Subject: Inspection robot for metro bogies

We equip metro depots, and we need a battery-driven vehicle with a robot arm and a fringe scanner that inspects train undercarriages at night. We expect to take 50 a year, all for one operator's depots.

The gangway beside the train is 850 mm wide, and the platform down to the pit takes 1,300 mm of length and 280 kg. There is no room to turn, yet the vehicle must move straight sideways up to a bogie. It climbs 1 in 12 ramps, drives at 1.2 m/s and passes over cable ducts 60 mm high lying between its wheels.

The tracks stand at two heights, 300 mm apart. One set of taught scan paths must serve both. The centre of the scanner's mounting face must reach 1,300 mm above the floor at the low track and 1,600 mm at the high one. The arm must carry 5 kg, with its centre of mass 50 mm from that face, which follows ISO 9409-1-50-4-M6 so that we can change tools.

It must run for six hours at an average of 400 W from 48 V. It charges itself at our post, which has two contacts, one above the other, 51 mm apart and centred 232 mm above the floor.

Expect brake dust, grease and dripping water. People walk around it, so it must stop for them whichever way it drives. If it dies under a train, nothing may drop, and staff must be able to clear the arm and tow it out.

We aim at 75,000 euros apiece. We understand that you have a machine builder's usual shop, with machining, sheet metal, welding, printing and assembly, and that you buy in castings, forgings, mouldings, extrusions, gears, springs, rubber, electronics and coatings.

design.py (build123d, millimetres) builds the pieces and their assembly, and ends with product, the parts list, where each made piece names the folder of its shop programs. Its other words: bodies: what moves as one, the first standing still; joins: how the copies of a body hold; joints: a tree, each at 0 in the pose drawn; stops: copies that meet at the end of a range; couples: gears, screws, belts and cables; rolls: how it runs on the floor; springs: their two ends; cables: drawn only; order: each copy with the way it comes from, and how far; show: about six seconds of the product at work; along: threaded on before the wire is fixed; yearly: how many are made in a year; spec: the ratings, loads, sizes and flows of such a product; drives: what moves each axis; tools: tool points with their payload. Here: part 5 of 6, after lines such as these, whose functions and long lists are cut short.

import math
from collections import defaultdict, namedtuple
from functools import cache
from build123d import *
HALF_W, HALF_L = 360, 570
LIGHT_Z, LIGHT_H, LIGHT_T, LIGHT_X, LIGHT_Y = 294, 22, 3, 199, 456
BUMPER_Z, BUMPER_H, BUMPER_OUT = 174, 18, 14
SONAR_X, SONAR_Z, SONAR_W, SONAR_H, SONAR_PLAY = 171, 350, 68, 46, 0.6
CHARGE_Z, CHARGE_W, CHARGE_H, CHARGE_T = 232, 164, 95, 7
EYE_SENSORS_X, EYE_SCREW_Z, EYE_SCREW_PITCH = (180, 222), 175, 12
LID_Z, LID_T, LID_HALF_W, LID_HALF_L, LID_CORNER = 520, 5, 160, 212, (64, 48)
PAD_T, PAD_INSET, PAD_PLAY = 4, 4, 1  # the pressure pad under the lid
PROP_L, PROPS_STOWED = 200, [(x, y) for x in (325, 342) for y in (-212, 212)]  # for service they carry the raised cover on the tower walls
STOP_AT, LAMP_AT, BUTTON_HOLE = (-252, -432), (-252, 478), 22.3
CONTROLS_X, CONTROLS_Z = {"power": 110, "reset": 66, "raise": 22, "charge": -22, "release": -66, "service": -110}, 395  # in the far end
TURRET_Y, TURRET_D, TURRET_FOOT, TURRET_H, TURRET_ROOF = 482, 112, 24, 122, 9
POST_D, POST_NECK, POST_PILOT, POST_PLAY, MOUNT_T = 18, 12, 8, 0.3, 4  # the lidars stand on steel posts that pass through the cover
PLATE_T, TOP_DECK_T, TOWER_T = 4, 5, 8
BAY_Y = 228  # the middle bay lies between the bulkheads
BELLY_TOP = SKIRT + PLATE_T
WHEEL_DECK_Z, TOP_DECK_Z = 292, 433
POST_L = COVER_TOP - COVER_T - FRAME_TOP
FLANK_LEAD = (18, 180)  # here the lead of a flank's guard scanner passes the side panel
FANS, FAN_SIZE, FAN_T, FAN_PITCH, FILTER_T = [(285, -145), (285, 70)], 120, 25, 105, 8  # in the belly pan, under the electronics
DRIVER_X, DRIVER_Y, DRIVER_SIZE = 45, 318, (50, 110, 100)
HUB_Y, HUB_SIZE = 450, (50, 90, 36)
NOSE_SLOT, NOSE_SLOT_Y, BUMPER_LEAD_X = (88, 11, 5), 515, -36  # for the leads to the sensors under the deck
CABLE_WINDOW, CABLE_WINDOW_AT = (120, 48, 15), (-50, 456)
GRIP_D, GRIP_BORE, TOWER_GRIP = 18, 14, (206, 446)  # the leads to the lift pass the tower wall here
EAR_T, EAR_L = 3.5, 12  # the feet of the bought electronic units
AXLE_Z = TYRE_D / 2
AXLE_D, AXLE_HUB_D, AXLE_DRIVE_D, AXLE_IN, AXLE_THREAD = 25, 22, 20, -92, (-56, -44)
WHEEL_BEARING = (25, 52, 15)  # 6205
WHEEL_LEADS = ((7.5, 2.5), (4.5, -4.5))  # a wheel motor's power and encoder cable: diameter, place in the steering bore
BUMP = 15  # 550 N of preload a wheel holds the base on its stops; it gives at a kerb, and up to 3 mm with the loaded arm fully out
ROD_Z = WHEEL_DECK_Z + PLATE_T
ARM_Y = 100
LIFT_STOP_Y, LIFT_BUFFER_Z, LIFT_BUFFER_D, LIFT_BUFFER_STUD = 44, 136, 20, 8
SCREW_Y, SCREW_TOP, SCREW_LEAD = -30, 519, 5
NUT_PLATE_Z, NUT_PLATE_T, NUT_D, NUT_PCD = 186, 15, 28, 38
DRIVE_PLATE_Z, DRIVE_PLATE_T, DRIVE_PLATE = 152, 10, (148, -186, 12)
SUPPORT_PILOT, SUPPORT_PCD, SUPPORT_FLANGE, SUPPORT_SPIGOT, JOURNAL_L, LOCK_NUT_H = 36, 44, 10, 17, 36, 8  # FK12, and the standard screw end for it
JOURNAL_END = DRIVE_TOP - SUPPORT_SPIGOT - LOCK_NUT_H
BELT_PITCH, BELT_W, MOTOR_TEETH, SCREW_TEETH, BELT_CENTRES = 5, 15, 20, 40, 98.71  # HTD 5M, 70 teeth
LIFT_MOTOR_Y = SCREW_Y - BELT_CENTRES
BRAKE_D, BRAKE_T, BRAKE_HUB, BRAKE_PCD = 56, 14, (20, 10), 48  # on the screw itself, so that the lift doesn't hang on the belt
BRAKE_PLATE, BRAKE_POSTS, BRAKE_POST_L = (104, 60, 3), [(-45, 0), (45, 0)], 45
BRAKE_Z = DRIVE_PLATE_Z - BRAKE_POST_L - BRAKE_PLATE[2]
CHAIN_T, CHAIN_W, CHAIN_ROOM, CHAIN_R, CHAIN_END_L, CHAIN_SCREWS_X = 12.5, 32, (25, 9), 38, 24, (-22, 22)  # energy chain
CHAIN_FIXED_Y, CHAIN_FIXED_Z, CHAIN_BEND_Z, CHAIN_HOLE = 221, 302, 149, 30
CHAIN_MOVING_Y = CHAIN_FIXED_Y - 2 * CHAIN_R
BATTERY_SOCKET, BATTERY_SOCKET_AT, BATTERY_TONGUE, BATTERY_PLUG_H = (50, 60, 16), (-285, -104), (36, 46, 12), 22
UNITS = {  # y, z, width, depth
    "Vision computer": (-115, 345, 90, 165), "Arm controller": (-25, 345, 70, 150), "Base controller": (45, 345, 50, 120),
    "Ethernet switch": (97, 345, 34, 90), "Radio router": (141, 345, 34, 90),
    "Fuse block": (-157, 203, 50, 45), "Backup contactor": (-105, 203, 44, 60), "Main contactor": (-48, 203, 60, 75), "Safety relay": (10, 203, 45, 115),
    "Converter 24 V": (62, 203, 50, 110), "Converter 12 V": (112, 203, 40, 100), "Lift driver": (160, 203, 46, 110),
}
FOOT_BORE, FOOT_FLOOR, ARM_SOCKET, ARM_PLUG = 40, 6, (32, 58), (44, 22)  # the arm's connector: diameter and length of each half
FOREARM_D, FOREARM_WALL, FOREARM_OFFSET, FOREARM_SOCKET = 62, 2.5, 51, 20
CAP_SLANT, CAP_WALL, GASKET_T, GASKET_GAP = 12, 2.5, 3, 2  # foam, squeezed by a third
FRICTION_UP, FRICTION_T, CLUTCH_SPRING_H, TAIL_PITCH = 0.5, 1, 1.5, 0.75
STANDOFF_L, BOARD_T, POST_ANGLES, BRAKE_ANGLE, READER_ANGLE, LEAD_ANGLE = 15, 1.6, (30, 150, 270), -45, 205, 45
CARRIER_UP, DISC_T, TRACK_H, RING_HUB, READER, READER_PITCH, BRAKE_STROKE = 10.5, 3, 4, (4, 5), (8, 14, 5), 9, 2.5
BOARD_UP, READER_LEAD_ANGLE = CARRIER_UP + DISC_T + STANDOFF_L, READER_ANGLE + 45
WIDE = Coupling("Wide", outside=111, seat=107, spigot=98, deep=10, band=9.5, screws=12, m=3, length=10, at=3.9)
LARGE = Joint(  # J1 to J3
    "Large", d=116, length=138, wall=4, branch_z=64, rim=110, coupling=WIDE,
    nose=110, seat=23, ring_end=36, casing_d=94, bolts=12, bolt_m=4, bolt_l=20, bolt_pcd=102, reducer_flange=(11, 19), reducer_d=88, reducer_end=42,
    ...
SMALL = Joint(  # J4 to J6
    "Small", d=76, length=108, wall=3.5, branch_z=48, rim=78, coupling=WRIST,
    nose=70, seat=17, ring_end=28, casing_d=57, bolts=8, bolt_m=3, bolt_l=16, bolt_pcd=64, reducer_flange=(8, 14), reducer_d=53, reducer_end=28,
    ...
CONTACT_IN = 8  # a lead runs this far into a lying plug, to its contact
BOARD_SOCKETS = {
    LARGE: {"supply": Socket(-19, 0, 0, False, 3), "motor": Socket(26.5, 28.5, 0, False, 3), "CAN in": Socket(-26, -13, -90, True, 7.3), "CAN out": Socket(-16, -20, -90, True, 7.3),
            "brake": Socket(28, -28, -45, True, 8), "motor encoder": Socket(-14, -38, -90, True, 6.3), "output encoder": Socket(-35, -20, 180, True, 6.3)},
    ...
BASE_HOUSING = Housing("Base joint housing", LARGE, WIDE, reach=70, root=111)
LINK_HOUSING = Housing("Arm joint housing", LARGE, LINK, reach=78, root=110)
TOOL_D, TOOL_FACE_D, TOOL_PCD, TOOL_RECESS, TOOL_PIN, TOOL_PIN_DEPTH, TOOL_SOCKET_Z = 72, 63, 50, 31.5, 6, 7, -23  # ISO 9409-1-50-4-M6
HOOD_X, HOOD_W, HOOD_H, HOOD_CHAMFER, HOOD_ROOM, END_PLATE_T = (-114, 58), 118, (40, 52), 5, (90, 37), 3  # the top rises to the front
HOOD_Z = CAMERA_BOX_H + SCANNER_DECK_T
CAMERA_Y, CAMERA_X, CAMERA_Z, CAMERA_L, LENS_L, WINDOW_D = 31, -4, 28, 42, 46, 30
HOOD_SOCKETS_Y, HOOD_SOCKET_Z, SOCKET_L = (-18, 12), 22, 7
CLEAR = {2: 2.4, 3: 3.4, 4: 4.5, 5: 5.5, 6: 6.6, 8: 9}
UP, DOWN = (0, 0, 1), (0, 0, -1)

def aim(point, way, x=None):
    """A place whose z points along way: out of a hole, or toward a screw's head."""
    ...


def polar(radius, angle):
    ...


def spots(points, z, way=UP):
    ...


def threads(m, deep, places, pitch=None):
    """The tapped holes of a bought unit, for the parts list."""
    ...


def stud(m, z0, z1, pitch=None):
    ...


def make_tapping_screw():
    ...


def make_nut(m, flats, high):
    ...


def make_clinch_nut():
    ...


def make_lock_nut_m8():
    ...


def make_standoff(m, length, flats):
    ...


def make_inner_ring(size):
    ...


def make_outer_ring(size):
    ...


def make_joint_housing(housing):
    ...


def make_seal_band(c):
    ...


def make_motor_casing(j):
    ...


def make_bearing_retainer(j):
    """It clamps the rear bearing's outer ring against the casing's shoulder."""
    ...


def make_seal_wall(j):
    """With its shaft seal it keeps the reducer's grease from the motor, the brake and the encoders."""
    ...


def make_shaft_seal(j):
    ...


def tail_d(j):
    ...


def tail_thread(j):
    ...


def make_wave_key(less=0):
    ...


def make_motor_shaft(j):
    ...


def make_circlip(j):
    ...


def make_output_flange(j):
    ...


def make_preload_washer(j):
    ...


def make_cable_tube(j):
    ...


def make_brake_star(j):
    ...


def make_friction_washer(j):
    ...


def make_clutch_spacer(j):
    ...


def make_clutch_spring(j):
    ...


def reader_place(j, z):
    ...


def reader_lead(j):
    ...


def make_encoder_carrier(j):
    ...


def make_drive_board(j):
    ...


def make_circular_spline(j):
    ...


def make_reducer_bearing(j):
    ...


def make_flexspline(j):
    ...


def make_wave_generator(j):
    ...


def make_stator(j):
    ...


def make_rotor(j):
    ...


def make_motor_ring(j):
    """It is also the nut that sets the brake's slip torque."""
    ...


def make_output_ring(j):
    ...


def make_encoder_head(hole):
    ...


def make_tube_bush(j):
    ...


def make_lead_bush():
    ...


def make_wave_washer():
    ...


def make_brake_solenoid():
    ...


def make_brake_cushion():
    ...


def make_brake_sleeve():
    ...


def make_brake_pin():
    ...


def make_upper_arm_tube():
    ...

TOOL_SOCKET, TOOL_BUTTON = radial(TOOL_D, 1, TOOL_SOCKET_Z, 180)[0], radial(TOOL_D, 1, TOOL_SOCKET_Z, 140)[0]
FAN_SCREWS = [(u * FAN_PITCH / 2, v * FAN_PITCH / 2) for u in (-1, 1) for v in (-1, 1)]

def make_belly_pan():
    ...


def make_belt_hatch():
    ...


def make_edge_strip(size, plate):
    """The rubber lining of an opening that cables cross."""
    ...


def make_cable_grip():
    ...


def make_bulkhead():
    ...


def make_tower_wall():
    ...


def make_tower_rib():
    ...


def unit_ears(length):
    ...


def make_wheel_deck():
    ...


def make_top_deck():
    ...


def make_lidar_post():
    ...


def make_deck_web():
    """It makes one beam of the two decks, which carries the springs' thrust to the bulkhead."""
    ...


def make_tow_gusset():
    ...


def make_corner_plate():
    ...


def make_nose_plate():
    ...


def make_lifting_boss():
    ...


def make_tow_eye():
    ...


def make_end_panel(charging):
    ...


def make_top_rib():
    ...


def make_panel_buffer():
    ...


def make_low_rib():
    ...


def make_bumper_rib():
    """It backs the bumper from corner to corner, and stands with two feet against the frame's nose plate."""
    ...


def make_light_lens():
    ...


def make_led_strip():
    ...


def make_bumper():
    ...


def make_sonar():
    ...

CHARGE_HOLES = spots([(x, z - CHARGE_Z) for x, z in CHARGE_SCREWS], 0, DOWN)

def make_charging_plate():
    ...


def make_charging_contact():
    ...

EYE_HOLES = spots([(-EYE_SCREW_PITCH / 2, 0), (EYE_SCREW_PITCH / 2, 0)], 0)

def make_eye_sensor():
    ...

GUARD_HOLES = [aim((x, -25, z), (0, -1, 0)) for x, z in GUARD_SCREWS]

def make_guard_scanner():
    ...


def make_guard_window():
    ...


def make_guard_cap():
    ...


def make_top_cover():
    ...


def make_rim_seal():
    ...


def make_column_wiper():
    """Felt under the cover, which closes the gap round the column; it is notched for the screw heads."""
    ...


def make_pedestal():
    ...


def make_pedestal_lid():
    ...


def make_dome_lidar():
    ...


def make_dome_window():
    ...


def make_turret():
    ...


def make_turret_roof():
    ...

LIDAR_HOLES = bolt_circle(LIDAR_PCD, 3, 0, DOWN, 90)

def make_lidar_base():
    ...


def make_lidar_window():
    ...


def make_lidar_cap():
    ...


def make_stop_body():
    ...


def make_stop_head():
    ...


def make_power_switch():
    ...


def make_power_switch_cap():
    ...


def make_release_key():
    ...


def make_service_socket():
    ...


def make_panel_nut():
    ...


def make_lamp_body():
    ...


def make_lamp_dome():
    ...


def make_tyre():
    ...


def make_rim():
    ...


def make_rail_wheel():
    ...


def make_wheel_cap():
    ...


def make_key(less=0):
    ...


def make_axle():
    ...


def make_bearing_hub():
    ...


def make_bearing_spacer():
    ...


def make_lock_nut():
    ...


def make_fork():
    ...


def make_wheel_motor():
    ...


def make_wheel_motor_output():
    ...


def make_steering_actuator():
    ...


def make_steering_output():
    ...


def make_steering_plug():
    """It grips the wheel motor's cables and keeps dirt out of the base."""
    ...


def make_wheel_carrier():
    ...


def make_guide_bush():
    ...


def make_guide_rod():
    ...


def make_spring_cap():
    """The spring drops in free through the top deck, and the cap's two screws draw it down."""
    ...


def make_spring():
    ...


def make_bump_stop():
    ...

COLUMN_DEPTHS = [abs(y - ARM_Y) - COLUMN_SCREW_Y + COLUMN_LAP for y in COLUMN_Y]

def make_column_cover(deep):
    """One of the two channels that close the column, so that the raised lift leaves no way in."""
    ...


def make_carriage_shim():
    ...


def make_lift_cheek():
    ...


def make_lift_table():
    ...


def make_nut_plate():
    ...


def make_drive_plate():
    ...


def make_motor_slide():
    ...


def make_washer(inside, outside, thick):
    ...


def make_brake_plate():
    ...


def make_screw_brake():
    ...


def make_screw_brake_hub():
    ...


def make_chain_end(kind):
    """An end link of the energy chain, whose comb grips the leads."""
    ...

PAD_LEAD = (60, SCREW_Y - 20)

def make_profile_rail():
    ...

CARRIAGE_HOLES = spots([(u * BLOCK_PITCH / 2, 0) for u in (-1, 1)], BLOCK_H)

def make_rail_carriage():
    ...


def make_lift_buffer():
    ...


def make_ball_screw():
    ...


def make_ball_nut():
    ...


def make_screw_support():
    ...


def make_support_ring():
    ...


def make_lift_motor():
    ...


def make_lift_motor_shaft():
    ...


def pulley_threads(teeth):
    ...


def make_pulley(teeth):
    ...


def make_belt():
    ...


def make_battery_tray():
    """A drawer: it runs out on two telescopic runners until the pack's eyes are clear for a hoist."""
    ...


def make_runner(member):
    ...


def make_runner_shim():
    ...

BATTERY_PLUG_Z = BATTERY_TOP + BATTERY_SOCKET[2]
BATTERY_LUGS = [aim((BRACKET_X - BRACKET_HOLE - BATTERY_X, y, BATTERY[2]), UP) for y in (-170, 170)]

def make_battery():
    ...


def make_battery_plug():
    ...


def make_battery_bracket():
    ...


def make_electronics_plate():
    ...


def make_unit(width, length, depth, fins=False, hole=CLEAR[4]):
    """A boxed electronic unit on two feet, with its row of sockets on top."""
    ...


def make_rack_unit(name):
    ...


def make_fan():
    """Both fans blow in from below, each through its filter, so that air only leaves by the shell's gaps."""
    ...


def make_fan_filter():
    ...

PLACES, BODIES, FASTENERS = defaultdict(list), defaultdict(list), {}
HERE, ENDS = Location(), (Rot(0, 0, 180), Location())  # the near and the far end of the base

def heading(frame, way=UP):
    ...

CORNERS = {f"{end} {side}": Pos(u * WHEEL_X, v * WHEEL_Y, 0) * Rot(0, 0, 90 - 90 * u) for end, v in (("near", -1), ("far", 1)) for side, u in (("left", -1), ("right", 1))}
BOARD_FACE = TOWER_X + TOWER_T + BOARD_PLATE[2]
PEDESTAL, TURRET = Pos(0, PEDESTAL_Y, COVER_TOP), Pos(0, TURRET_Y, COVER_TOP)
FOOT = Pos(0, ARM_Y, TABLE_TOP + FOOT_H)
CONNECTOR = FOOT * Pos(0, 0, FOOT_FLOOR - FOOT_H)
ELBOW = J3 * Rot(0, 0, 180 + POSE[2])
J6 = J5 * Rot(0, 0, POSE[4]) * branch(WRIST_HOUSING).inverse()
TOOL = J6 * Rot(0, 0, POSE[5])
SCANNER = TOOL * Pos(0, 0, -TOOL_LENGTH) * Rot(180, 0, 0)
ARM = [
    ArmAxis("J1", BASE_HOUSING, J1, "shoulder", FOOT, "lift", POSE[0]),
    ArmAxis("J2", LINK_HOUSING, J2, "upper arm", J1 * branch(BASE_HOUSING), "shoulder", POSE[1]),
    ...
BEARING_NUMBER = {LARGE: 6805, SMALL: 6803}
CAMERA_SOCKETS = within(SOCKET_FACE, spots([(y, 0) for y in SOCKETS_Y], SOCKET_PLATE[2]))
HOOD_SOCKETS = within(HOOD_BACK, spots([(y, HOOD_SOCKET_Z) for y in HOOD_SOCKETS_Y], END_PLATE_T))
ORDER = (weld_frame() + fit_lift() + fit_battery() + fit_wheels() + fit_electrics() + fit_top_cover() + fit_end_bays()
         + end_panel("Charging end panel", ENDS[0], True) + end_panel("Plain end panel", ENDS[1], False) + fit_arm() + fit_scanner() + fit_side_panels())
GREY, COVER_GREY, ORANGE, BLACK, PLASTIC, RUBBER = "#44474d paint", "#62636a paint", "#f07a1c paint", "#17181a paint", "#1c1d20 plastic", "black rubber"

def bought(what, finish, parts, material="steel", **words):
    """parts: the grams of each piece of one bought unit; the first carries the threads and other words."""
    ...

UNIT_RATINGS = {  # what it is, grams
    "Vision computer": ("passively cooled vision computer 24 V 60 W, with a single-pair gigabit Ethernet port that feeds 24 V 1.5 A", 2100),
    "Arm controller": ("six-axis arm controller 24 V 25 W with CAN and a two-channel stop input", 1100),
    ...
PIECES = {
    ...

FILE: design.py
    **bought("hardened guide shaft 20 h6 x 156, one end tapped M8, the other with flats", "chrome", {"Guide rod": 375}, threads=threads(8, 18, [aim((0, 0, 0), DOWN)])),
    **bought("polyurethane rubber buffer 32 x 39, hollow", "#d9b44a rubber", {"Bump stop": 20}, "rubber"),
    **bought("profile rail size 20 x 408", "steel", {"Profile rail": 850}),
    **bought("short flanged carriage for profile rail size 20, 12.7 kN static", "steel", {"Rail carriage": 200}, threads=threads(6, 9, CARRIAGE_HOLES)),
    **bought("polyurethane-faced stop stud 20 x 20, M6", "#d9b44a plastic", {"Lift buffer": 30}, threads=stud(6, 0, -LIFT_BUFFER_STUD)),
    **bought("ball screw 16 x 5 x 425 with flanged nut, one end turned for an FK12, a 6 mm hexagon socket in the other", "steel", {"Ball screw": 560, "Ball nut": 190},
             threads=stud(12, JOURNAL_END, JOURNAL_END + LOCK_NUT_H + 1, 1)),
    **bought("fixed-end support bearing unit FK12", "blackened steel", {"Screw support": 230, "Screw support ring": 30}),
    **bought("bearing lock nut M12 x 1", "blackened steel", {"Support lock nut": 12}, threads=threads(12, LOCK_NUT_H, [Pos(0, 0, LOCK_NUT_H)], 1)),
    **bought("servo motor 60 mm, 48 V 200 W, 0.64 N m, with absolute encoder and brake", BLACK, {"Lift motor": 1350, "Lift motor shaft": 80}),
    **bought("timing pulley HTD 5M, 20 teeth, bore 11", "aluminium", {"Motor pulley": 45}, "aluminium", threads=pulley_threads(MOTOR_TEETH)),
    **bought("timing pulley HTD 5M, 40 teeth, bore 10", "aluminium", {"Screw pulley": 180}, "aluminium", threads=pulley_threads(SCREW_TEETH)),
    **bought("timing belt HTD 350-5M-15", RUBBER, {"Lift belt": 20}, "rubber"),
    **bought("lithium iron phosphate battery pack 48 V 60 Ah with protection board, thermistors, fuse, remote switch, a charge port that wakes it and can't feed back, handle and lifting eyes",
             "#27456e paint", {"Battery": 32000}, threads=threads(5, 9, BATTERY_LUGS)),
    **{name: bought(what, "#8b8f94 paint", {name: grams}, "aluminium")[name] for name, (what, grams) in UNIT_RATINGS.items()},
    **bought("two-axis servo driver 48 V 30 A with CAN, safe torque off, safely limited speed, brake outputs and a 24 V brake release input", "#8b8f94 paint", {"Wheel driver": 560}, "aluminium",
             threads=threads(4, EAR_T, spots(unit_ears(DRIVER_SIZE[1]), 0, DOWN))),
    **bought("sensor hub 24 V, 16 ports, CAN, with safety inputs and outputs", "#8b8f94 paint", {"Sensor hub": 170}, "aluminium", threads=threads(4, EAR_T, spots(unit_ears(HUB_SIZE[1]), 0, DOWN))),
    **bought("fan 120 x 25, 24 V 3 W, with M4 inserts", PLASTIC, {"Fan": 160}, "PBT", threads=threads(4, 10, spots(FAN_SCREWS, 0, DOWN))),
    **bought("filter cassette for a 120 fan, with washable mat", PLASTIC, {"Fan filter": 35}, "PBT"),
    **bought("safety laser scanner 24 V 3 W", PLASTIC, {"Guard scanner": 130, "Guard scanner window": 20, "Guard scanner cap": 20}, "PC", threads=threads(4, 8, GUARD_HOLES)),
    **bought("twin ultrasonic sensor 24 V 0.5 W", "#2b2d30 plastic", {"Ultrasonic sensor": 60}, "ABS"),
    **bought("infrared docking sensor 24 V 0.5 W", PLASTIC, {"Docking sensor": 35}, "ABS", threads=threads(3, 6, EYE_HOLES)),
    **bought("charging contact plate, two poles, 60 V 40 A", "#505155 plastic", {"Charging plate": 140, "Charging contact": 95}, "PA6", threads=threads(4, 6, CHARGE_HOLES)),
    **bought("self-adhesive rubber safety edge 18 x 14, 24 V", RUBBER, {"Bumper edge": 170}, "rubber"),
    **bought("flexible green LED strip 24 V 2 W", "#8cffb4 plastic", {"LED strip": 7}, "PC"),
    **bought("dome lidar 12 V 8 W", BLACK, {"Dome lidar": 620, "Dome lidar window": 80}, "aluminium"),
    **bought("spinning lidar 12 V 10 W", BLACK, {"Spinning lidar": 250, "Spinning lidar window": 250, "Spinning lidar cap": 60}, "aluminium", threads=threads(4, 8, LIDAR_HOLES)),
    **bought("emergency stop button 22 mm, two break contacts, 24 V", PLASTIC, {"Stop button": 45, "Stop button head": 15}, "PA6", threads=stud(22, 0, -14, 1.5)),
    **bought("latching push button 22 mm, 60 V 2 A", "steel", {"Power switch": 28, "Power switch cap": 4}, threads=stud(22, 0, -14, 1.5)),
    **bought("momentary push button 22 mm, 24 V", "steel", {"Reset button": 28, "Reset button cap": 4}, threads=stud(22, 0, -14, 1.5)),
    **bought("momentary push button 22 mm, two channels, 24 V", "steel", {"Raise button": 28, "Raise button cap": 4}, threads=stud(22, 0, -14, 1.5)),
    **bought("keyed two-pole charging socket 22 mm with cap and fuse, 60 V 10 A", PLASTIC, {"Charging socket": 25}, "PA6", threads=stud(22, 0, -14, 1.5)),
    **bought("key switch 22 mm, two positions, two make and two break contacts, 24 V 6 A", "steel", {"Release switch": 45, "Release switch barrel": 8}, threads=stud(22, 0, -14, 1.5)),
    **bought("two-pole panel socket 22 mm with cap and blocking diodes, 24 V 6 A", PLASTIC, {"Service socket": 25}, "PA6", threads=stud(22, 0, -14, 1.5)),
    **bought("amber LED signal lamp 22 mm, 24 V 2 W", PLASTIC, {"Signal lamp": 40, "Signal lamp dome": 25}, "PC", threads=stud(22, 0, -14, 1.5)),
    **bought("panel nut M22 x 1.5", PLASTIC, {"Panel nut": 2}, "PA6", threads=threads(22, 6, [HERE], 1.5)),
    **{f"Bearing {number} {ring} ring": {"bought": f"BEARING {number}"} for number in (6205, *BEARING_NUMBER.values()) for ring in ("outer", "inner")},
    **{name: {"bought": standard} for name, standard in FASTENERS.items()},
    "Tapping screw": {"bought": "TAPPING 2.9x9.5"},
    **bought("silicone cable bush 3.8 x 5.5 x 3", RUBBER, {"Lead bush": 0.1}, "silicone"),
    **bought("slit cable sealing insert 18 x 10, for cables of 7.5 and 4.5", RUBBER, {"Steering plug": 3}, "rubber EPDM"),
    **bought("split rubber cable bush 14 x 18 x 8", RUBBER, {"Cable grip": 2}, "rubber EPDM"),
    **bought("rubber edge strip for 8 mm plate, 310 long", RUBBER, {"Window edge strip": 10}, "rubber EPDM"),
    **bought("rubber edge strip for 4 mm plate, 190 long", RUBBER, {"Slot edge strip": 4}, "rubber EPDM"),
    "Washer M5": {"bought": "ISO7089 M5"},
    "Washer M6": {"bought": "ISO7089 M6"},
    "Wave washer": {"bought": "DIN137 M4"},
    "Lock nut M8": {"bought": "ISO7040 M8"},
    "Socket nut": {"bought": "ISO4035 M8x1"},
    "Clinch nut": {"bought": "CLINCH M6"},
    "Dowel pin": {"bought": "ISO2338 6x12"},
    "Link pin": {"bought": "ISO2338 4x6"},
    "Adapter pin": {"bought": "ISO2338 4x8"},
}
for name, finish in {"Stop button head": "#d0201c plastic", "Signal lamp dome": "#ffc24a plastic", "Dome lidar window": "chrome", "Spinning lidar window": "#2a1412 plastic",
                     "Guard scanner window": "#3a1210 plastic", "Charging contact": "nickel", "Large rotor": "steel", "Small rotor": "steel", "Countersunk screw M5x16": COVER_GREY,
                     "Link pin": ORANGE, "Spinning lidar": "aluminium", "Stop button": "nickel", "Guard scanner cap": "#6a6c70 plastic",
                     **dict.fromkeys(("Button screw M4x6", "Button screw M4x8", "Button screw M4x10", "Countersunk screw M8x20", "Cap screw M4x55"), "zinc steel")}.items():
    PIECES[name]["finish"] = finish
PIECES["Axle"]["threads"] = stud(AXLE_D, *AXLE_THREAD, 1.5)
for joint in (LARGE, SMALL):
    PIECES[f"{joint.name} motor shaft"]["threads"] = stud(tail_d(joint), *tail_thread(joint), TAIL_PITCH)


# ================================================================ Cables
# Most plugs and all ties are left out. A lead that runs through several joints has a two-pole plug under each cap, which passes the tubes, and is drawn as one
CABLES = []
RED, BLUE, GREEN, SILVER, TURQUOISE = "#b0201c rubber", "#2a4fa0 rubber", "#2f8a4a rubber", "#77797c rubber", "#35b5bd rubber"
LANE_X, LANE_TOP = 344, 420  # the harness runs up in front of the units


def on(body, frame, *corners):
    return [(body, (frame * Pos(*corner)).position) for corner in corners]


def fixed(*corners):
    return on("frame", HERE, *corners)

def lay(d, finish, corners, bend=3.3):
    """A cable along straights, with a bend of so many diameters at each corner, unless the corner names its own radius."""
    ways = [(b[1] - a[1]).normalized() for a, b in zip(corners, corners[1:])]
    stations = [(*corners[0], ways[0])]
    for (body, corner, *own), before, after in zip(corners[1:], ways, ways[1:]):
        reach = (own[0] if own else bend * d) * math.tan(math.radians(before.get_angle(after)) / 2)
        stations += [(body, corner - before * reach, before), (body, corner + after * reach, after)]
    stations.append((*corners[-1], ways[-1]))
    kept = [s for s, ahead in zip(stations, stations[1:]) if (ahead[1] - s[1]).dot(s[2]) > 0.5] + stations[-1:]
    CABLES.append({"d": d, "finish": finish, "through": [[body, [round(v, 2) for v in at], [round(v, 4) for v in way]] for body, at, way in kept]})


def shifted(corners, by):
    return [(body, at + Vector(by)) for body, at in corners]


def lay_pair(d, corners, apart, bend=3.3):
    for finish, side in ((RED, 0.5), (RUBBER, -0.5)):
        lay(d, finish, shifted(corners, Vector(apart) * side), bend)


def socket(name, z):
    y, middle, _, depth = UNITS[name]
    return BOARD_FACE + depth, y, middle + z


def patch(d, finish, start, end, x, bend=3.3):
    a, b = socket(*start), socket(*end)
    lay(d, finish, fixed(a, (x, *a[1:]), (x, *b[1:]), b), bend)


def patch_pair(d, start, end, x):
    for finish, up in ((RED, 0), (RUBBER, d + 1)):
        patch(d, finish, (start[0], start[1] + up), (end[0], end[1] + up), x)


def riser(name, z, y, high):
    """From a unit's socket up to the room under the top cover."""
    a = socket(name, z)
    return fixed(a, (LANE_X, *a[1:]), (LANE_X, y, LANE_TOP), (LANE_X - 40, y, high))


def from_battery(u, v, high):
    """Out of the battery's plug, which is pulled and laid aside before the drawer is opened."""
    x, y = BATTERY_SOCKET_AT[0] + u, BATTERY_SOCKET_AT[1] + v
    return fixed((x, y, BATTERY_PLUG_Z + BATTERY_PLUG_H), (x, y, high))


def wire_supply():
    for finish, shift in ((RED, -6), (RUBBER, 6)):
        v, end = 14 + shift, socket("Fuse block", 34 - shift)
        lay(8, finish, from_battery(6 + shift, v, 456) + fixed((175, BATTERY_SOCKET_AT[1] + v, 456), (250 + shift, -182, 430), (250 + shift, -182, end[2]), end), 3)
    lay(3, SILVER, from_battery(6, 0, 466) + riser("Base controller", 8, BATTERY_SOCKET_AT[1], 466)[::-1])
    boss, corridor, x = HALF_L - 14, BAY_Y + 40, BATTERY_SOCKET_AT[0]
    dock = fixed((x, 10 - BAY_Y, 460), (-110, -corridor, 460), (0, -corridor - 60, 410), (0, -NOSE_SLOT_Y, 410), (0, -NOSE_SLOT_Y, CHARGE_Z), (0, -boss, CHARGE_Z))
    lay_pair(5.5, from_battery(0, -20, 460) + dock, (7, 0, 0))
    for d, control, u, back, high in ((2, "power", -20, 30, 450), (2.2, "charge", -13, 24, 456)):
        at = CONTROLS_X[control]
        lay_pair(d, from_battery(u, 20, high) + fixed((x + u, BAY_Y, high), (-110, corridor + 20, high), (at, corridor + 100, 416), (at, HALF_L - 70, CONTROLS_Z), (at, HALF_L - back, CONTROLS_Z)), (2.5, 0, 0))
    patch(8, RED, ("Fuse block", -30), ("Backup contactor", -30), 245, 3)
    patch(8, RED, ("Backup contactor", -18), ("Main contactor", -30), 258, 3)
    patch(8, RUBBER, ("Fuse block", -41), ("Main contactor", -41), 258, 3)
    patch_pair(3, ("Fuse block", -8), ("Converter 24 V", -44), 290)
    patch_pair(3, ("Fuse block", 2), ("Converter 12 V", -44), 298)
    patch_pair(4, ("Main contactor", -21), ("Lift driver", -44), 308)
    patch(4, BLUE, ("Safety relay", -6), ("Main contactor", -6), 284)  # coil and mirror contact
    patch(4, BLUE, ("Safety relay", -12), ("Backup contactor", 20), 284)
    patch(3, BLUE, ("Safety relay", 34), ("Arm controller", 20), 322)  # stop, two channels
    patch(3, BLUE, ("Safety relay", -30), ("Lift driver", -30), 316)  # safe torque off
    for k, name in enumerate(("Vision computer", "Arm controller", "Base controller", "Ethernet switch")):
        patch(3, BLUE, ("Converter 24 V", 40 - 8 * k), (name, -40), 334 - 5 * k)
    patch(3, BLUE, ("Converter 24 V", -20), ("Safety relay", -20), 282)
    patch(3, BLUE, ("Converter 12 V", 40), ("Radio router", -40), 270)
    for k, name in enumerate(("Vision computer", "Arm controller", "Base controller", "Radio router")):
        patch(4, GREEN, ("Ethernet switch", 8 * k - 25), (name, 8 * k - 25), 334 - 14 * k)
    patch(3, SILVER, ("Base controller", -30), ("Lift driver", 40), 290)
    patch(3, SILVER, ("Base controller", -20), ("Safety relay", 40), 312)
    for (x, y), z in zip(FANS, (-5, 5)):
        start, rim = socket("Converter 24 V", z), (x + FAN_PITCH / 2, y + 36, BELLY_TOP + FILTER_T + FAN_T)
        lay_pair(1.6, fixed(start, (rim[0], *start[1:]), (*rim[:2], start[2]), rim), (0, 1.5, 1.5))
    for d, x, z in ((6, -5, 25), (4, 6, 32)):  # the lift motor's power and brake, and its encoder
        plug = (x, LIFT_MOTOR_Y - 34, DRIVE_PLATE_Z + 110)
        lay(d, RUBBER, riser("Lift driver", z, 120 + x, 450) + fixed((220, -80 + x, 442), (60, -80 + x, 442), (x, plug[1], 400), plug))
    rim, low = (0, SCREW_Y - BRAKE_D / 2, BRAKE_Z - 3), BELLY_TOP + 5
    lay(3, BLUE, riser("Lift driver", 16, 135, 450) + fixed((220, -94, 448), (88, -94, 448), (88, -84, low), (30, -84, low), (0, -78, rim[2]), rim))


def driver_port(u, side, along):
    """A socket on top of a wheel driver, so far from its middle toward the robot's end."""
    return u * DRIVER_X, side * (DRIVER_Y + along), ROD_Z + DRIVER_SIZE[2]


def into_driver(u, side, along, high):
    x, y, z = driver_port(u, side, along)
    return fixed((x, y, high), (x, y, z))


def wire_release():
    """24 V from the robot's converter, or from outside through the service socket, passes the key switch to the wheel drivers' release inputs, and to nothing else."""
    key, back, z = CONTROLS_X["release"], HALF_L - 30, CONTROLS_Z + 5
    lay(4, BLUE, fixed((CONTROLS_X["service"], back + 6, CONTROLS_Z), (CONTROLS_X["service"], back - 22, CONTROLS_Z), (key - 6, back - 22, CONTROLS_Z), (key - 6, back, CONTROLS_Z)))
    lay(4, BLUE, riser("Converter 24 V", -30, 75, 456) + fixed((190, 282, 456), (-14, 380, 456), (-14, 380, 408), (key + 6, back - 50, z), (key + 6, back, z)))
    lay(4, BLUE, into_driver(-1, 1, 20, 424)[::-1] + fixed((key, back - 50, z), (key, back, z)))
    lay(4, BLUE, into_driver(1, 1, 20, 456)[::-1] + fixed((170, 250, 456), (170, 150, 490), (170, -150, 490), (170, -250, 456)) + into_driver(1, -1, 20, 456))
    for side in (-1, 1):
        lay(3, BLUE, into_driver(1, side, 27, 414)[::-1] + into_driver(-1, side, 27, 414))


def wire_ends():
    hub_top = ROD_Z + HUB_SIZE[2]
    for end, side in zip(ENDS, (-1, 1)):
        inlet = side * (DRIVER_Y - 41)
        lay_pair(5, riser("Main contactor", 14 + 6 * side, side * 40 - 70, 452) + fixed((200, inlet, 460)) + into_driver(1, side, -41, 460), (4, 4 * side, 4))
        lay_pair(5, into_driver(1, side, -28, 420)[::-1] + into_driver(-1, side, -28, 420), (0, 6, 0))
        lay(5, SILVER, riser("Base controller", 22 + 6 * side, 45 + 12 * side, 468) + fixed((190, side * 260, 474), (10, side * 380, 474), (10, side * HUB_Y, 474), (10, side * HUB_Y, hub_top)))
        lay(4, BLUE, riser("Safety relay", 10 + 3 * side, -18 + 14 * side, 468) + fixed((185, side * 250, 468), (0, side * 375, 468), (0, side * HUB_Y, 468), (0, side * HUB_Y, hub_top)))
        mount, seat = (TURRET, TURRET_FOOT) if side > 0 else (PEDESTAL, MOUNT_T)
        for d, finish, unit, y, x in ((4, GREEN, "Ethernet switch", 97, -2.5), (3, BLUE, "Converter 12 V", 120, 2.5)):  # a lidar's data, and its 12 V
            lay(d, finish, riser(unit, 22 + 6 * side, y + 8 * side, 478) + fixed((200 + 2 * x, side * 235, 480), (x, side * 370, 478)) + on("frame", mount, (x, 0, -19), (x, 0, seat)))
        for u in (-1, 1):  # CAN, and safe torque off, to each of the two drivers
            for finish, x, along in ((SILVER, 5, 42), (BLUE, 14, 35)):
                lay(3, finish, fixed((u * x, side * (HUB_Y - 4), hub_top), (u * x, side * (HUB_Y - 4), 418)) + into_driver(u, side, along, 418))

        def from_hub(x, high, *corners):
            lay(2.5, SILVER, on("frame", end, (x, HUB_Y, hub_top), (x, HUB_Y, high), *corners))

        for u in (-1, 1):
            from_hub(u * 29, SONAR_Z, (u * SONAR_X, HALF_L - 50, SONAR_Z), (u * SONAR_X, HALF_L - 12, SONAR_Z))
            lay_pair(1.6, on("frame", end, (u * 34, HUB_Y, hub_top), (u * 34, HUB_Y, 362), (u * 150, 500, 362), (u * 228, 530, 350), (u * 228, HALF_L - 3, 330),
                             (u * 228, HALF_L - 3, LIGHT_Z + 8)), (2, 0, 0))
        from_hub(-18, 360, (-18, NOSE_SLOT_Y, 360), (-18, NOSE_SLOT_Y, 163))
        from_hub(-24, 366, (BUMPER_LEAD_X, NOSE_SLOT_Y, 366), (BUMPER_LEAD_X, NOSE_SLOT_Y, BUMPER_Z), (BUMPER_LEAD_X, HALF_L, BUMPER_Z))
        for x, control in ((21, "reset"), (17, "raise"), (-21, "release")) if side > 0 else ():
            at, z = CONTROLS_X[control], CONTROLS_Z - 5
            lay_pair(1.6, on("frame", end, (x, HUB_Y, hub_top), (x, HUB_Y, z), (at, HALF_L - 60, z), (at, HALF_L - 30, z)), (1.5, 0, 1.5))
        for k, x in enumerate(EYE_SENSORS_X if side < 0 else ()):
            from_hub(18 + 6 * k, 360, (18 + 6 * k, NOSE_SLOT_Y, 360), (18 + 6 * k, NOSE_SLOT_Y, 230 + 8 * k), (x, HALF_L - 13, 230 + 8 * k), (x, HALF_L - 13, EYE_SCREW_Z + 6))
    lay(4, BLUE, riser("Safety relay", 25, -18, 462) + fixed((200, -250, 466), (-120, -340, 466), (STOP_AT[0] + 50, STOP_AT[1], 462), (STOP_AT[0] + 10.5, STOP_AT[1], 462)))
    (y, z), x = FLANK_LEAD, HALF_W + 10  # the guard scanners on the flanks
    lay(2.5, SILVER, fixed(socket("Safety relay", -45), (340, 10, 158), (340, y, z), (x, y, z), (x, y, 163)))
    lay(2.5, SILVER, riser("Safety relay", 19, -90, 470) + fixed((-320, -90, 470), (-348, -60, 420), (-348, -y, z), (-x, -y, z), (-x, -y, 163)))
    lay_pair(1.6, riser("Base controller", 40, 45, 484) + fixed((200, 270, 484), (-120, 380, 482), (LAMP_AT[0] + 50, LAMP_AT[1], 478), (LAMP_AT[0] + 10.5, LAMP_AT[1], 478)), (0, 2, 0))
    for corner, frame in CORNERS.items():
        u, side, top = math.copysign(1, frame.position.X), math.copysign(1, frame.position.Y), TOP_DECK_Z - BUMP - 4
        for d, along, y in ((5, -16, -4), (4, -9, 4)):  # the steering motor and its brake, and its encoder
            lay(d, RUBBER, into_driver(u, side, along, 452)[::-1] + on("frame", frame, (-28, y * u * side, 452)) + on(f"{corner} carrier", frame, (-28, y * u * side, top)))
        for (d, x), along, low in zip(WHEEL_LEADS, (12, 3), (247, 254)):
            lay(d, RUBBER, into_driver(u, side, along, 464)[::-1] + on("frame", frame, (x, 0, 464))
                + on(f"{corner} fork", frame, (x, 0, low), (x, -u * side * 64, low), (x - 100, -u * side * 64, low), (x - 100, 0, low - 34), (x - 100, 0, AXLE_Z + 57)), 3.1)


def over_board(a, d, *points):
    """A joint's cable room: the corners of a bow between its board and its cap."""
    return on(a.case, a.frame, *((x, y, a.housing.joint.length - CAP_WALL - d / 2 - 0.1) for x, y in points))


def plug_height(j, name):
    return j.web[1] + BOARD_UP + BOARD_T + BOARD_SOCKETS[j][name].high


def plugged(a, d, name, aside=0):
    """The last corners of a lead that comes through the cable room to a plug on the board."""
    j = a.housing.joint
    x, y, facing, upright, *_ = BOARD_SOCKETS[j][name]
    z, plug = plug_height(j, name), Pos(x, y, 0) * Rot(0, 0, facing)
    behind, end, ahead = (tuple((plug * Pos(u, aside, 0)).position)[:2] for u in (-4 * d, 0 if upright else -CONTACT_IN, 4.5 if j is SMALL else 2.5))
    if upright:
        return over_board(a, d, end) + on(a.case, a.frame, (*end, z - 1))
    return (over_board(a, d, behind, ahead) if j is SMALL else []) + on(a.case, a.frame, (*ahead, z), (*end, z))


def wall(a):
    """Leads climb between the board's edge and the housing, on this radius."""
    return (a.housing.joint.board_d / 2 + a.housing.joint.d / 2 - a.housing.joint.wall) / 2


# A lead through the arm: its place in the energy chain (across, and outward), in a large joint's tube and in a small joint's
ArmLead = namedtuple("ArmLead", "d finish chain large small")
OUTER_LANE, INNER_LANE, WRIST_LANE = 5.6, 2.2, 3.2


def pair(d, finishes, chain, lane, angles):
    return [ArmLead(d, finish, (chain, side * (d + 0.2) / 2), polar(lane, angle), polar(WRIST_LANE, angle)) for finish, side, angle in zip(finishes, (-1, 1), angles)]


# Each joint has a fused pair of its own: 1.5 mm2 for a large one, 0.5 for a small one
SUPPLY_LEADS = ([pair(2.2, (RED, RUBBER), x, OUTER_LANE, angles) for x, angles in ((-9.5, (165, 195)), (-7, (130, 230)), (-4.5, (15, -15)))]
                + [pair(1.5, (RED, RUBBER), x, INNER_LANE, angles) for x, angles in ((-2, (90, -90)), (0, (30, -30)), (2, (150, 210)))])
CAN_LEADS = [lead._replace(small=(0, lead.chain[1])) for lead in pair(1, (SILVER, BLUE), 4, OUTER_LANE, (48, -48))]
DATA_LEAD, PAD_CABLE = ArmLead(2.5, GREEN, (6.5, 0), (0, OUTER_LANE), (0, WRIST_LANE)), ArmLead(2.5, BLUE, (9.5, 0), (0, -OUTER_LANE), None)
CHAIN_PATH = [(CHAIN_FIXED_Y, CHAIN_BEND_Z - CHAIN_R), (CHAIN_MOVING_Y, CHAIN_BEND_Z - CHAIN_R)]
SERVICE_LOOP, COIL_PITCH = (400, 290), 2.6  # the loop in the column lets the arm's socket be drawn 200 up


def through_chain(lead):
    """Through the tower wall, down the energy chain and up into the column. The corners are those of the chain's half circle."""
    (x, out), (u, v) = lead.chain, lead.large
    y, z, r = TOWER_GRIP[0] + v * 0.8, TOWER_GRIP[1] + u, (CHAIN_R + out) / math.cos(math.pi / 8)
    bow = [(x, CHAIN_FIXED_Y - CHAIN_R + r * math.cos(k * math.pi / 8), CHAIN_BEND_Z - r * math.sin(k * math.pi / 8)) for k in (1, 3, 5, 7)]
    return (fixed((200, y, z), (100, y, z), (x, CHAIN_FIXED_Y + out, z), (x, CHAIN_FIXED_Y + out, CHAIN_FIXED_Z - 2), *bow[:2])
            + on("lift", HERE, *bow[2:], (x, CHAIN_MOVING_Y - out, 300)))


def to_arm_socket(lead, start):
    (x, out), (top, low), middle = lead.chain, SERVICE_LOOP, (CHAIN_MOVING_Y + ARM_Y) / 2
    loop = on("lift", HERE, (x, CHAIN_MOVING_Y - out, top - out), (x, middle + out, top - out), (x, middle + out, low - out), (x, ARM_Y - out, low - out))
    lay(lead.d, lead.finish, start + through_chain(lead) + loop + on("lift", CONNECTOR, (x, -out, -ARM_SOCKET[1])), 3)


def coil(a, fewer=0):
    """The data lead leaves a joint's tube in a loose coil, so many quarter turns long, which winds and unwinds with the joint.
    It is tied only at the board and behind the coil: over 0.5 m lie between, and 175 degrees are under 350 a metre. Gives the corners and the last height."""
    j = a.housing.joint
    (r, top, quarters), lane, first = j.coil, (DATA_LEAD.large if j is LARGE else DATA_LEAD.small)[1], 4 * DATA_LEAD.d
    turns = [(*polar(r * math.sqrt(2), -45 - 90 * k), top - (k + 1) * COIL_PITCH / 4) for k in range(quarters - fewer)]
    corners = on(a.output, a.flange, (0, lane, top), (r, lane, top), *turns)
    radii = [3 * DATA_LEAD.d, first, r + lane - first] + [r] * len(turns)
    return over_board(a, DATA_LEAD.d, (0, lane)) + [(*corner, radius) for corner, radius in zip(corners, radii)], turns[-1][2]


def into_branch(a, host):
    """The data lead from the cable room of joint a, through its coil in the branch of its host, to the host's cable room."""
    (corners, z), r, j = coil(a), a.housing.joint.coil[0], host.housing.joint
    at = (math.sqrt(wall(host) ** 2 - r ** 2), -r)
    return corners + on(a.output, a.flange, (3, r, z)) + on(host.case, host.frame, (*at, j.branch_z + r + 1)) + over_board(host, DATA_LEAD.d, at)


def wire_arm():
    def lane(lead, k):
        """Where a lead lies in the tube of joint k; from J3 on the joints face the other way."""
        u, v = lead.large if ARM[k].housing.joint is LARGE else lead.small
        return u, v if k < 2 else -v

    def leg(lead, k):
        """From the cable room of the joint before to that of joint k. J1 and J2 are entered by their tubes, the others by their branches."""
        (u, v), a = lane(lead, k), ARM[k]
        if k == 0:
            return on("lift", CONNECTOR, (u, v, ARM_PLUG[1])) + over_board(a, lead.d, (u, v))
        before, (s, t) = ARM[k - 1], lane(lead, k - 1)
        if k < 3:
            corners = over_board(before, lead.d, (wall(before), t)) + on(before.case, before.frame, (wall(before), t, LARGE.branch_z + s))
        else:
            corners = over_board(before, lead.d, (s, t)) + (on("forearm", ELBOW, (s, t, s - FOREARM_OFFSET)) if k == 3 else [])
        if k == 1:
            return corners + over_board(a, lead.d, (u, v))
        return corners + on(a.case, a.frame, (wall(a), v, a.housing.joint.branch_z + u)) + over_board(a, lead.d, (wall(a), v))

    def run(lead, start, first, final, name, aside):
        """A lead that passes joint first and those after it, and ends on the board of joint final."""
        corners, a = start + [corner for k in range(first, final + 1) for corner in leg(lead, k)], ARM[final]
        if name == "supply" and final < 2:  # straight from the tube into its lying plug
            corners[-1:] = on(a.case, a.frame, (*lane(lead, final), plug_height(LARGE, name)))
        lay(lead.d, lead.finish, corners + plugged(a, lead.d, name, aside), 3)

    for k, leads in enumerate(SUPPLY_LEADS):
        for lead, side in zip(leads, (1, -1)):
            to_arm_socket(lead, shifted(riser("Main contactor", 27 + 3.5 * k, 6 * k - 30, 474), (0, 1.3 * side, 0)) + fixed((250, 150 + lead.chain[0], 460)))
            run(lead, [], 0, k, "supply", side * (2.5 if k < 3 else 1.25))
    for lead, side in zip(CAN_LEADS, (1, -1)):
        to_arm_socket(lead, riser("Arm controller", side - 30, 15 + side, 474) + fixed((250, 150 + lead.chain[0], 460)))
        for k in range(6):
            run(lead, plugged(ARM[k - 1], lead.d, "CAN out", 0.6 * side)[::-1] if k else [], k, k, "CAN in", 0.6 * side)
    to_arm_socket(DATA_LEAD, riser("Vision computer", 20, -115, 480) + fixed((240, 20, 486)))
    (base, z), (elbow, _), (tool, low), r = coil(ARM[0]), coil(ARM[2]), coil(ARM[5], fewer=2), LARGE.coil[0]
    data = on("lift", CONNECTOR, (0, OUTER_LANE, ARM_PLUG[1]), (0, OUTER_LANE, ARM_PLUG[1] + 9)) + on("lift", FOOT, (17, r, z)) + base[::-1]
    data += into_branch(ARM[1], ARM[0])[::-1] + leg(DATA_LEAD, 2) + elbow + on("forearm", ELBOW, (6, r, z), (50, OUTER_LANE, -FOREARM_OFFSET)) + leg(DATA_LEAD, 3)[2:]
    data += into_branch(ARM[3], ARM[4]) + into_branch(ARM[4], ARM[5]) + tool + on("tool", TOOL, (-4, -SMALL.coil[0], low))
    lay(DATA_LEAD.d, GREEN, data + on("tool", TOOL * TOOL_SOCKET, (0, 0, -SOCKET_L - 6), (0, 0, -SOCKET_L)), 3)
    button = plugged(ARM[5], 1, "button")[::-1] + over_board(ARM[5], 1, (0, -WRIST_LANE)) + on("tool", TOOL, (0, -2, TOOL_SOCKET_Z)) + on("tool", TOOL * TOOL_BUTTON, (0, 0, -7))
    lay_pair(1, button, heading(J6, (1, 0, 0)))
    pad = [(PAD_LEAD[0], PAD_LEAD[1] + 25, z) for z in (400, LID_Z - PAD_T / 2)] + [(*PAD_LEAD, LID_Z - PAD_T / 2)]
    lay(PAD_CABLE.d, BLUE, riser("Lift driver", 4, 150, 474) + through_chain(PAD_CABLE) + on("lift", HERE, *pad))
    lay(CHAIN_T, PLASTIC, fixed((0, CHAIN_FIXED_Y, CHAIN_FIXED_Z), (0, *CHAIN_PATH[0])) + on("lift", HERE, (0, *CHAIN_PATH[1]), (0, CHAIN_MOVING_Y, NUT_PLATE_Z - CHAIN_END_L)), CHAIN_R / CHAIN_T)
    for a in ARM:  # motor, brake and encoder leads climb between the board's edge and the wall
        j = a.housing.joint
        top, head = j.web[1] + CARRIER_UP + DISC_T, a.frame * reader_place(j, 0)

        def climb(d, name, angle, z, aside=0):
            at = tuple(p + q for p, q in zip(polar(wall(a), angle), polar(aside, angle + 90)))
            start, end = on(a.case, a.frame, (*at, z)), plugged(a, d, name, 1.5 * aside if j is LARGE else -1.8 * aside)
            if BOARD_SOCKETS[j][name].upright:
                return start + over_board(a, d, at) + end
            y = BOARD_SOCKETS[j][name].y + 1.5 * aside  # to a lying plug the lead turns in at its height
            return start + on(a.case, a.frame, (math.sqrt(wall(a) ** 2 - y ** 2), y, plug_height(j, name))) + end[-1:]

        winding = j.stack_z + j.stack + j.winding
        for aside in (-j.lead_d - 0.1, 0, j.lead_d + 0.1):  # the three phases
            start = tuple(p + q for p, q in zip(polar(j.lead_slot[1] - 0.7, LEAD_ANGLE), polar(aside, LEAD_ANGLE + 90)))
            lay(j.lead_d, RUBBER, on(a.case, a.frame, (*start, winding - 0.5)) + climb(j.lead_d, "motor", LEAD_ANGLE, winding + 14, aside), 3)
        lay_pair(1, on(a.case, a.frame, (*polar(j.pin_r + 5, BRAKE_ANGLE), top + 8)) + climb(1, "brake", BRAKE_ANGLE, top + 8), heading(a.frame, (*polar(1, BRAKE_ANGLE + 90), 0)))
        lay(1.2, SILVER, on(a.case, head, (READER[0] / 2, 0, top + READER[2] / 2)) + climb(1.2, "output encoder", READER_ANGLE, top + READER[2] / 2), 3)
        low = top - DISC_T - 3
        lay(1.2, SILVER, on(a.case, head, (0, READER[1] / 2, low)) + on(a.case, a.frame, (*reader_lead(j), low), (*reader_lead(j), top + 6))
            + climb(1.2, "motor encoder", READER_LEAD_ANGLE, top + 6), 3)


def wire_scanner():
    def plug(place, *more):
        return on("tool", place, (0, 0, 19), *more)

    lay(4, RUBBER, plug(TOOL * TOOL_SOCKET, (0, 0, 50)) + on("tool", SCANNER, (-160, 34, -14), (-160, 34, 22)) + plug(CAMERA_SOCKETS[0])[::-1], 4)
    lay(5, TURQUOISE, plug(HOOD_SOCKETS[1]) + on("tool", SCANNER, (-168, 26, 79), (-168, 26, 30)) + plug(CAMERA_SOCKETS[1]), 4.4)
    lay(4, SILVER, plug(HOOD_SOCKETS[0]) + on("tool", SCANNER, (-158, -6, 77), (-158, -14, 30)) + plug(CAMERA_SOCKETS[2]), 4)
    for place, y in zip(CAMERA_SOCKETS, (CAMERA_Y - 9, CAMERA_Y - 13, 9 - CAMERA_Y)):
        lay(2.5, GREEN, on("tool", place, (0, 0, -SOCKET_L)) + on("tool", SCANNER, (CAMERA_X - CAMERA_L, y, CAMERA_Z)))
    for place in HOOD_SOCKETS:
        lay(2.5, BLUE, on("tool", place, (0, 0, -SOCKET_L), (0, 0, HOOD_X[0] - END_PLATE_T + 72)))
    lay(2, SILVER, on("tool", SCANNER, (CAMERA_X - CAMERA_L, 9 - CAMERA_Y, CAMERA_Z + 9), (-92, -4, CAMERA_Z + 9), (-90, 0, HOOD_Z + 10), (-72, 0, HOOD_Z + 10)))


wire_supply()
wire_release()
wire_ends()
wire_arm()
wire_scanner()


def copies(name, shape):
    return [place * shape for place in PLACES[name]]


if __name__ == "__main__":
    assembly = Compound(children=[
        *copies("Belly pan", make_belly_pan()),  # Belly pan
        *copies("Clinch nut", make_clinch_nut()),  # Clinch nut
        *copies("Tower wall", make_tower_wall()),  # Tower wall
        *copies("Tower rib", make_tower_rib()),  # Tower rib
        *copies("Bulkhead", make_bulkhead()),  # Bulkhead
        *copies("Wheel deck", make_wheel_deck()),  # Wheel deck
        *copies("Deck web", make_deck_web()),  # Deck web
        *copies("Top deck", make_top_deck()),  # Top deck
        *copies("Lidar post", make_lidar_post()),  # Lidar post
        *copies("Nose plate", make_nose_plate()),  # Nose plate
        *copies("Tow gusset", make_tow_gusset()),  # Tow gusset
        *copies("Corner plate", make_corner_plate()),  # Corner plate
        *copies("Lifting boss", make_lifting_boss()),  # Lifting boss
        *copies("Lift buffer", make_lift_buffer()),  # Lift buffer
        *copies("Drive plate", make_drive_plate()),  # Drive plate
        *copies("Drive post", make_standoff(6, DRIVE_PLATE_Z - BELLY_TOP, 13)),  # Drive post
        *copies("Screw support", make_screw_support()),  # Screw support
        *copies("Screw support ring", make_support_ring()),  # Screw support ring
        *copies("Nut plate", make_nut_plate()),  # Nut plate
        *copies("Cable grip", make_cable_grip()),  # Cable grip
        *copies("Ball screw", make_ball_screw()),  # Ball screw
        *copies("Ball nut", make_ball_nut()),  # Ball nut
        *copies("Support lock nut", make_nut(12, 19, LOCK_NUT_H)),  # Support lock nut
        *copies("Screw pulley", make_pulley(SCREW_TEETH)),  # Screw pulley
        *copies("Motor slide", make_motor_slide()),  # Motor slide
        *copies("Lift motor", make_lift_motor()),  # Lift motor
        *copies("Lift motor shaft", make_lift_motor_shaft()),  # Lift motor shaft
        *copies("Motor pulley", make_pulley(MOTOR_TEETH)),  # Motor pulley
        *copies("Washer M5", make_washer(5.3, 10, 1)),  # Washer M5
        *copies("Washer M6", make_washer(6.4, 12, 1.6)),  # Washer M6
        *copies("Brake post", make_standoff(5, BRAKE_POST_L, 8)),  # Brake post
        *copies("Brake plate", make_brake_plate()),  # Brake plate
        *copies("Screw brake", make_screw_brake()),  # Screw brake
        *copies("Screw brake hub", make_screw_brake_hub()),  # Screw brake hub
        *copies("Chain fixed end", make_chain_end("fixed")),  # Chain fixed end
        *copies("Chain moving end", make_chain_end("moving")),  # Chain moving end
        *copies("Lift belt", make_belt()),  # Lift belt
        *copies("Lift table", make_lift_table()),  # Lift table
        *copies("Lift cheek", make_lift_cheek()),  # Lift cheek
        *copies("Profile rail", make_profile_rail()),  # Profile rail
        *copies("Rail carriage", make_rail_carriage()),  # Rail carriage
        *copies("Column front", make_column_cover(COLUMN_DEPTHS[0])),  # Column front
        *copies("Column back", make_column_cover(COLUMN_DEPTHS[1])),  # Column back
        *copies("Carriage shim", make_carriage_shim()),  # Carriage shim
        *copies("Belt hatch", make_belt_hatch()),  # Belt hatch
        *copies("Wheel carrier", make_wheel_carrier()),  # Wheel carrier
        *copies("Guide bush", make_guide_bush()),  # Guide bush
        *copies("Bump stop", make_bump_stop()),  # Bump stop
        *copies("Suspension spring", make_spring()),  # Suspension spring
        *copies("Guide rod", make_guide_rod()),  # Guide rod
        *copies("Spring cap", make_spring_cap()),  # Spring cap
        *copies("Steering actuator", make_steering_actuator()),  # Steering actuator
        *copies("Steering output", make_steering_output()),  # Steering output
        *copies("Steering plug", make_steering_plug()),  # Steering plug
        *copies("Fork", make_fork()),  # Fork
        *copies("Bearing hub", make_bearing_hub()),  # Bearing hub
        *copies("Axle", make_axle()),  # Axle
        *copies("Bearing 6205 outer ring", make_outer_ring(WHEEL_BEARING)),  # Bearing 6205 outer ring
        *copies("Bearing 6205 inner ring", make_inner_ring(WHEEL_BEARING)),  # Bearing 6205 inner ring
        *copies("Bearing spacer", make_bearing_spacer()),  # Bearing spacer
        *copies("Axle lock nut", make_lock_nut()),  # Axle lock nut
        *copies("Parallel key", make_key()),  # Parallel key
        *copies("Wheel motor", make_wheel_motor()),  # Wheel motor
        *copies("Wheel motor output", make_wheel_motor_output()),  # Wheel motor output
        *copies("Rim", make_rim()),  # Rim
        *copies("Tyre", make_tyre()),  # Tyre
        *copies("Rail wheel", make_rail_wheel()),  # Rail wheel
        *copies("Wheel cap", make_wheel_cap()),  # Wheel cap
        *copies("Window edge strip", make_edge_strip(CABLE_WINDOW, TOWER_T)),  # Window edge strip
        *copies("Slot edge strip", make_edge_strip(NOSE_SLOT, PLATE_T)),  # Slot edge strip
        *copies("Fan", make_fan()),  # Fan
        *copies("Fan filter", make_fan_filter()),  # Fan filter
        *copies("Service prop", make_standoff(4, PROP_L, 7)),  # Service prop
        *copies("Electronics plate", make_electronics_plate()),  # Electronics plate
        *copies("Vision computer", make_rack_unit("Vision computer")),  # Vision computer
        *copies("Arm controller", make_rack_unit("Arm controller")),  # Arm controller
        *copies("Base controller", make_rack_unit("Base controller")),  # Base controller
        *copies("Ethernet switch", make_rack_unit("Ethernet switch")),  # Ethernet switch
        *copies("Radio router", make_rack_unit("Radio router")),  # Radio router
        *copies("Fuse block", make_rack_unit("Fuse block")),  # Fuse block
        *copies("Backup contactor", make_rack_unit("Backup contactor")),  # Backup contactor
        *copies("Main contactor", make_rack_unit("Main contactor")),  # Main contactor
        *copies("Safety relay", make_rack_unit("Safety relay")),  # Safety relay
        *copies("Converter 24 V", make_rack_unit("Converter 24 V")),  # Converter 24 V
        *copies("Converter 12 V", make_rack_unit("Converter 12 V")),  # Converter 12 V
        *copies("Lift driver", make_rack_unit("Lift driver")),  # Lift driver
        *copies("Wheel driver", make_unit(*DRIVER_SIZE, hole=4)),  # Wheel driver
        *copies("Sensor hub", make_unit(*HUB_SIZE, hole=4)),  # Sensor hub
        *copies("Battery tray", make_battery_tray()),  # Battery tray
        *copies("Runner shim", make_runner_shim()),  # Runner shim
        *copies("Runner frame rail", make_runner("frame")),  # Runner frame rail
        *copies("Runner drawer rail", make_runner("drawer")),  # Runner drawer rail
        *copies("Battery", make_battery()),  # Battery
        *copies("Battery plug", make_battery_plug()),  # Battery plug
        *copies("Battery bracket", make_battery_bracket()),  # Battery bracket
        *copies("Guard scanner", make_guard_scanner()),  # Guard scanner
        *copies("Guard scanner window", make_guard_window()),  # Guard scanner window
        *copies("Guard scanner cap", make_guard_cap()),  # Guard scanner cap
        *copies("Tow eye", make_tow_eye()),  # Tow eye
        *copies("Lock nut M8", make_lock_nut_m8()),  # Lock nut M8

        *copies("Charging end panel", make_end_panel(True)),  # Charging end panel
        *copies("Top rib", make_top_rib()),  # Top rib
        *copies("Low rib", make_low_rib()),  # Low rib
        *copies("Bumper rib", make_bumper_rib()),  # Bumper rib
        *copies("Panel buffer", make_panel_buffer()),  # Panel buffer
        *copies("Light lens", make_light_lens()),  # Light lens
        *copies("LED strip", make_led_strip()),  # LED strip
        *copies("Ultrasonic sensor", make_sonar()),  # Ultrasonic sensor
        *copies("Charging plate", make_charging_plate()),  # Charging plate
        *copies("Charging contact", make_charging_contact()),  # Charging contact
        *copies("Docking sensor", make_eye_sensor()),  # Docking sensor
        *copies("Lead bush", make_lead_bush()),  # Lead bush
        *copies("Bumper edge", make_bumper()),  # Bumper edge
        *copies("Plain end panel", make_end_panel(False)),  # Plain end panel
        *copies("Power switch", make_power_switch()),  # Power switch
        *copies("Power switch cap", make_power_switch_cap()),  # Power switch cap
        *copies("Reset button", make_power_switch()),  # Reset button
        *copies("Reset button cap", make_power_switch_cap()),  # Reset button cap
        *copies("Raise button", make_power_switch()),  # Raise button
        *copies("Raise button cap", make_power_switch_cap()),  # Raise button cap
        *copies("Release switch", make_power_switch()),  # Release switch
        *copies("Release switch barrel", make_release_key()),  # Release switch barrel
        *copies("Service socket", make_service_socket()),  # Service socket
        *copies("Charging socket", make_service_socket()),  # Charging socket
        *copies("Panel nut", make_panel_nut()),  # Panel nut
        *copies("Top cover", make_top_cover()),  # Top cover
        *copies("Column wiper", make_column_wiper()),  # Column wiper
        *copies("Rim seal", make_rim_seal()),  # Rim seal
        *copies("Stop button", make_stop_body()),  # Stop button
        *copies("Stop button head", make_stop_head()),  # Stop button head
        *copies("Signal lamp", make_lamp_body()),  # Signal lamp
        *copies("Signal lamp dome", make_lamp_dome()),  # Signal lamp dome
        *copies("Cover post", make_standoff(5, POST_L, 8)),  # Cover post
        *copies("Pedestal", make_pedestal()),  # Pedestal
        *copies("Dome lidar", make_dome_lidar()),  # Dome lidar
        *copies("Dome lidar window", make_dome_window()),  # Dome lidar window
        *copies("Pedestal lid", make_pedestal_lid()),  # Pedestal lid
        *copies("Tapping screw", make_tapping_screw()),  # Tapping screw
        *copies("Turret", make_turret()),  # Turret
        *copies("Spinning lidar", make_lidar_base()),  # Spinning lidar
        *copies("Spinning lidar window", make_lidar_window()),  # Spinning lidar window
        *copies("Spinning lidar cap", make_lidar_cap()),  # Spinning lidar cap
        *copies("Wave washer", make_wave_washer()),  # Wave washer
        *copies("Turret roof", make_turret_roof()),  # Turret roof
        *copies("Large motor casing", make_motor_casing(LARGE)),  # Large motor casing
        *copies("Large bearing retainer", make_bearing_retainer(LARGE)),  # Large bearing retainer
        *copies("Large seal wall", make_seal_wall(LARGE)),  # Large seal wall
        *copies("Large shaft seal", make_shaft_seal(LARGE)),  # Large shaft seal
        *copies("Large circlip", make_circlip(LARGE)),  # Large circlip
        *copies("Large stator", make_stator(LARGE)),  # Large stator
        *copies("Large motor shaft", make_motor_shaft(LARGE)),  # Large motor shaft
        *copies("Large rotor", make_rotor(LARGE)),  # Large rotor
        *copies("Bearing 6805 outer ring", make_outer_ring(LARGE.bearing)),  # Bearing 6805 outer ring
        *copies("Bearing 6805 inner ring", make_inner_ring(LARGE.bearing)),  # Bearing 6805 inner ring
        *copies("Large reducer bearing", make_reducer_bearing(LARGE)),  # Large reducer bearing
        *copies("Large flexspline", make_flexspline(LARGE)),  # Large flexspline
        *copies("Large circular spline", make_circular_spline(LARGE)),  # Large circular spline
        *copies("Large wave generator", make_wave_generator(LARGE)),  # Large wave generator
        *copies("Large output flange", make_output_flange(LARGE)),  # Large output flange
        *copies("Large preload washer", make_preload_washer(LARGE)),  # Large preload washer
        *copies("Base joint housing", make_joint_housing(BASE_HOUSING)),  # Base joint housing
        *copies("Large cable tube", make_cable_tube(LARGE)),  # Large cable tube
        *copies("Large brake star", make_brake_star(LARGE)),  # Large brake star
        *copies("Large friction washer", make_friction_washer(LARGE)),  # Large friction washer
        *copies("Large clutch spacer", make_clutch_spacer(LARGE)),  # Large clutch spacer
        *copies("Large clutch spring", make_clutch_spring(LARGE)),  # Large clutch spring
        *copies("Large motor encoder ring", make_motor_ring(LARGE)),  # Large motor encoder ring
        *copies("Large encoder carrier", make_encoder_carrier(LARGE)),  # Large encoder carrier
        *copies("Large tube bush", make_tube_bush(LARGE)),  # Large tube bush
        *copies("Motor read head", make_encoder_head(2)),  # Motor read head
        *copies("Output read head", make_encoder_head(CLEAR[2])),  # Output read head
        *copies("Brake solenoid", make_brake_solenoid()),  # Brake solenoid
        *copies("Brake pin", make_brake_pin()),  # Brake pin
        *copies("Brake cushion", make_brake_cushion()),  # Brake cushion
        *copies("Brake sleeve", make_brake_sleeve()),  # Brake sleeve
        *copies("Wave generator key", make_wave_key()),  # Wave generator key
        *copies("Board standoff", make_standoff(3, STANDOFF_L, 5)),  # Board standoff
        *copies("Large output encoder ring", make_output_ring(LARGE)),  # Large output encoder ring
        *copies("Large drive board", make_drive_board(LARGE)),  # Large drive board
        *copies("Arm joint housing", make_joint_housing(LINK_HOUSING)),  # Arm joint housing
        *copies("Wide seal band", make_seal_band(WIDE)),  # Wide seal band
        *copies("Upper arm tube", make_upper_arm_tube()),  # Upper arm tube
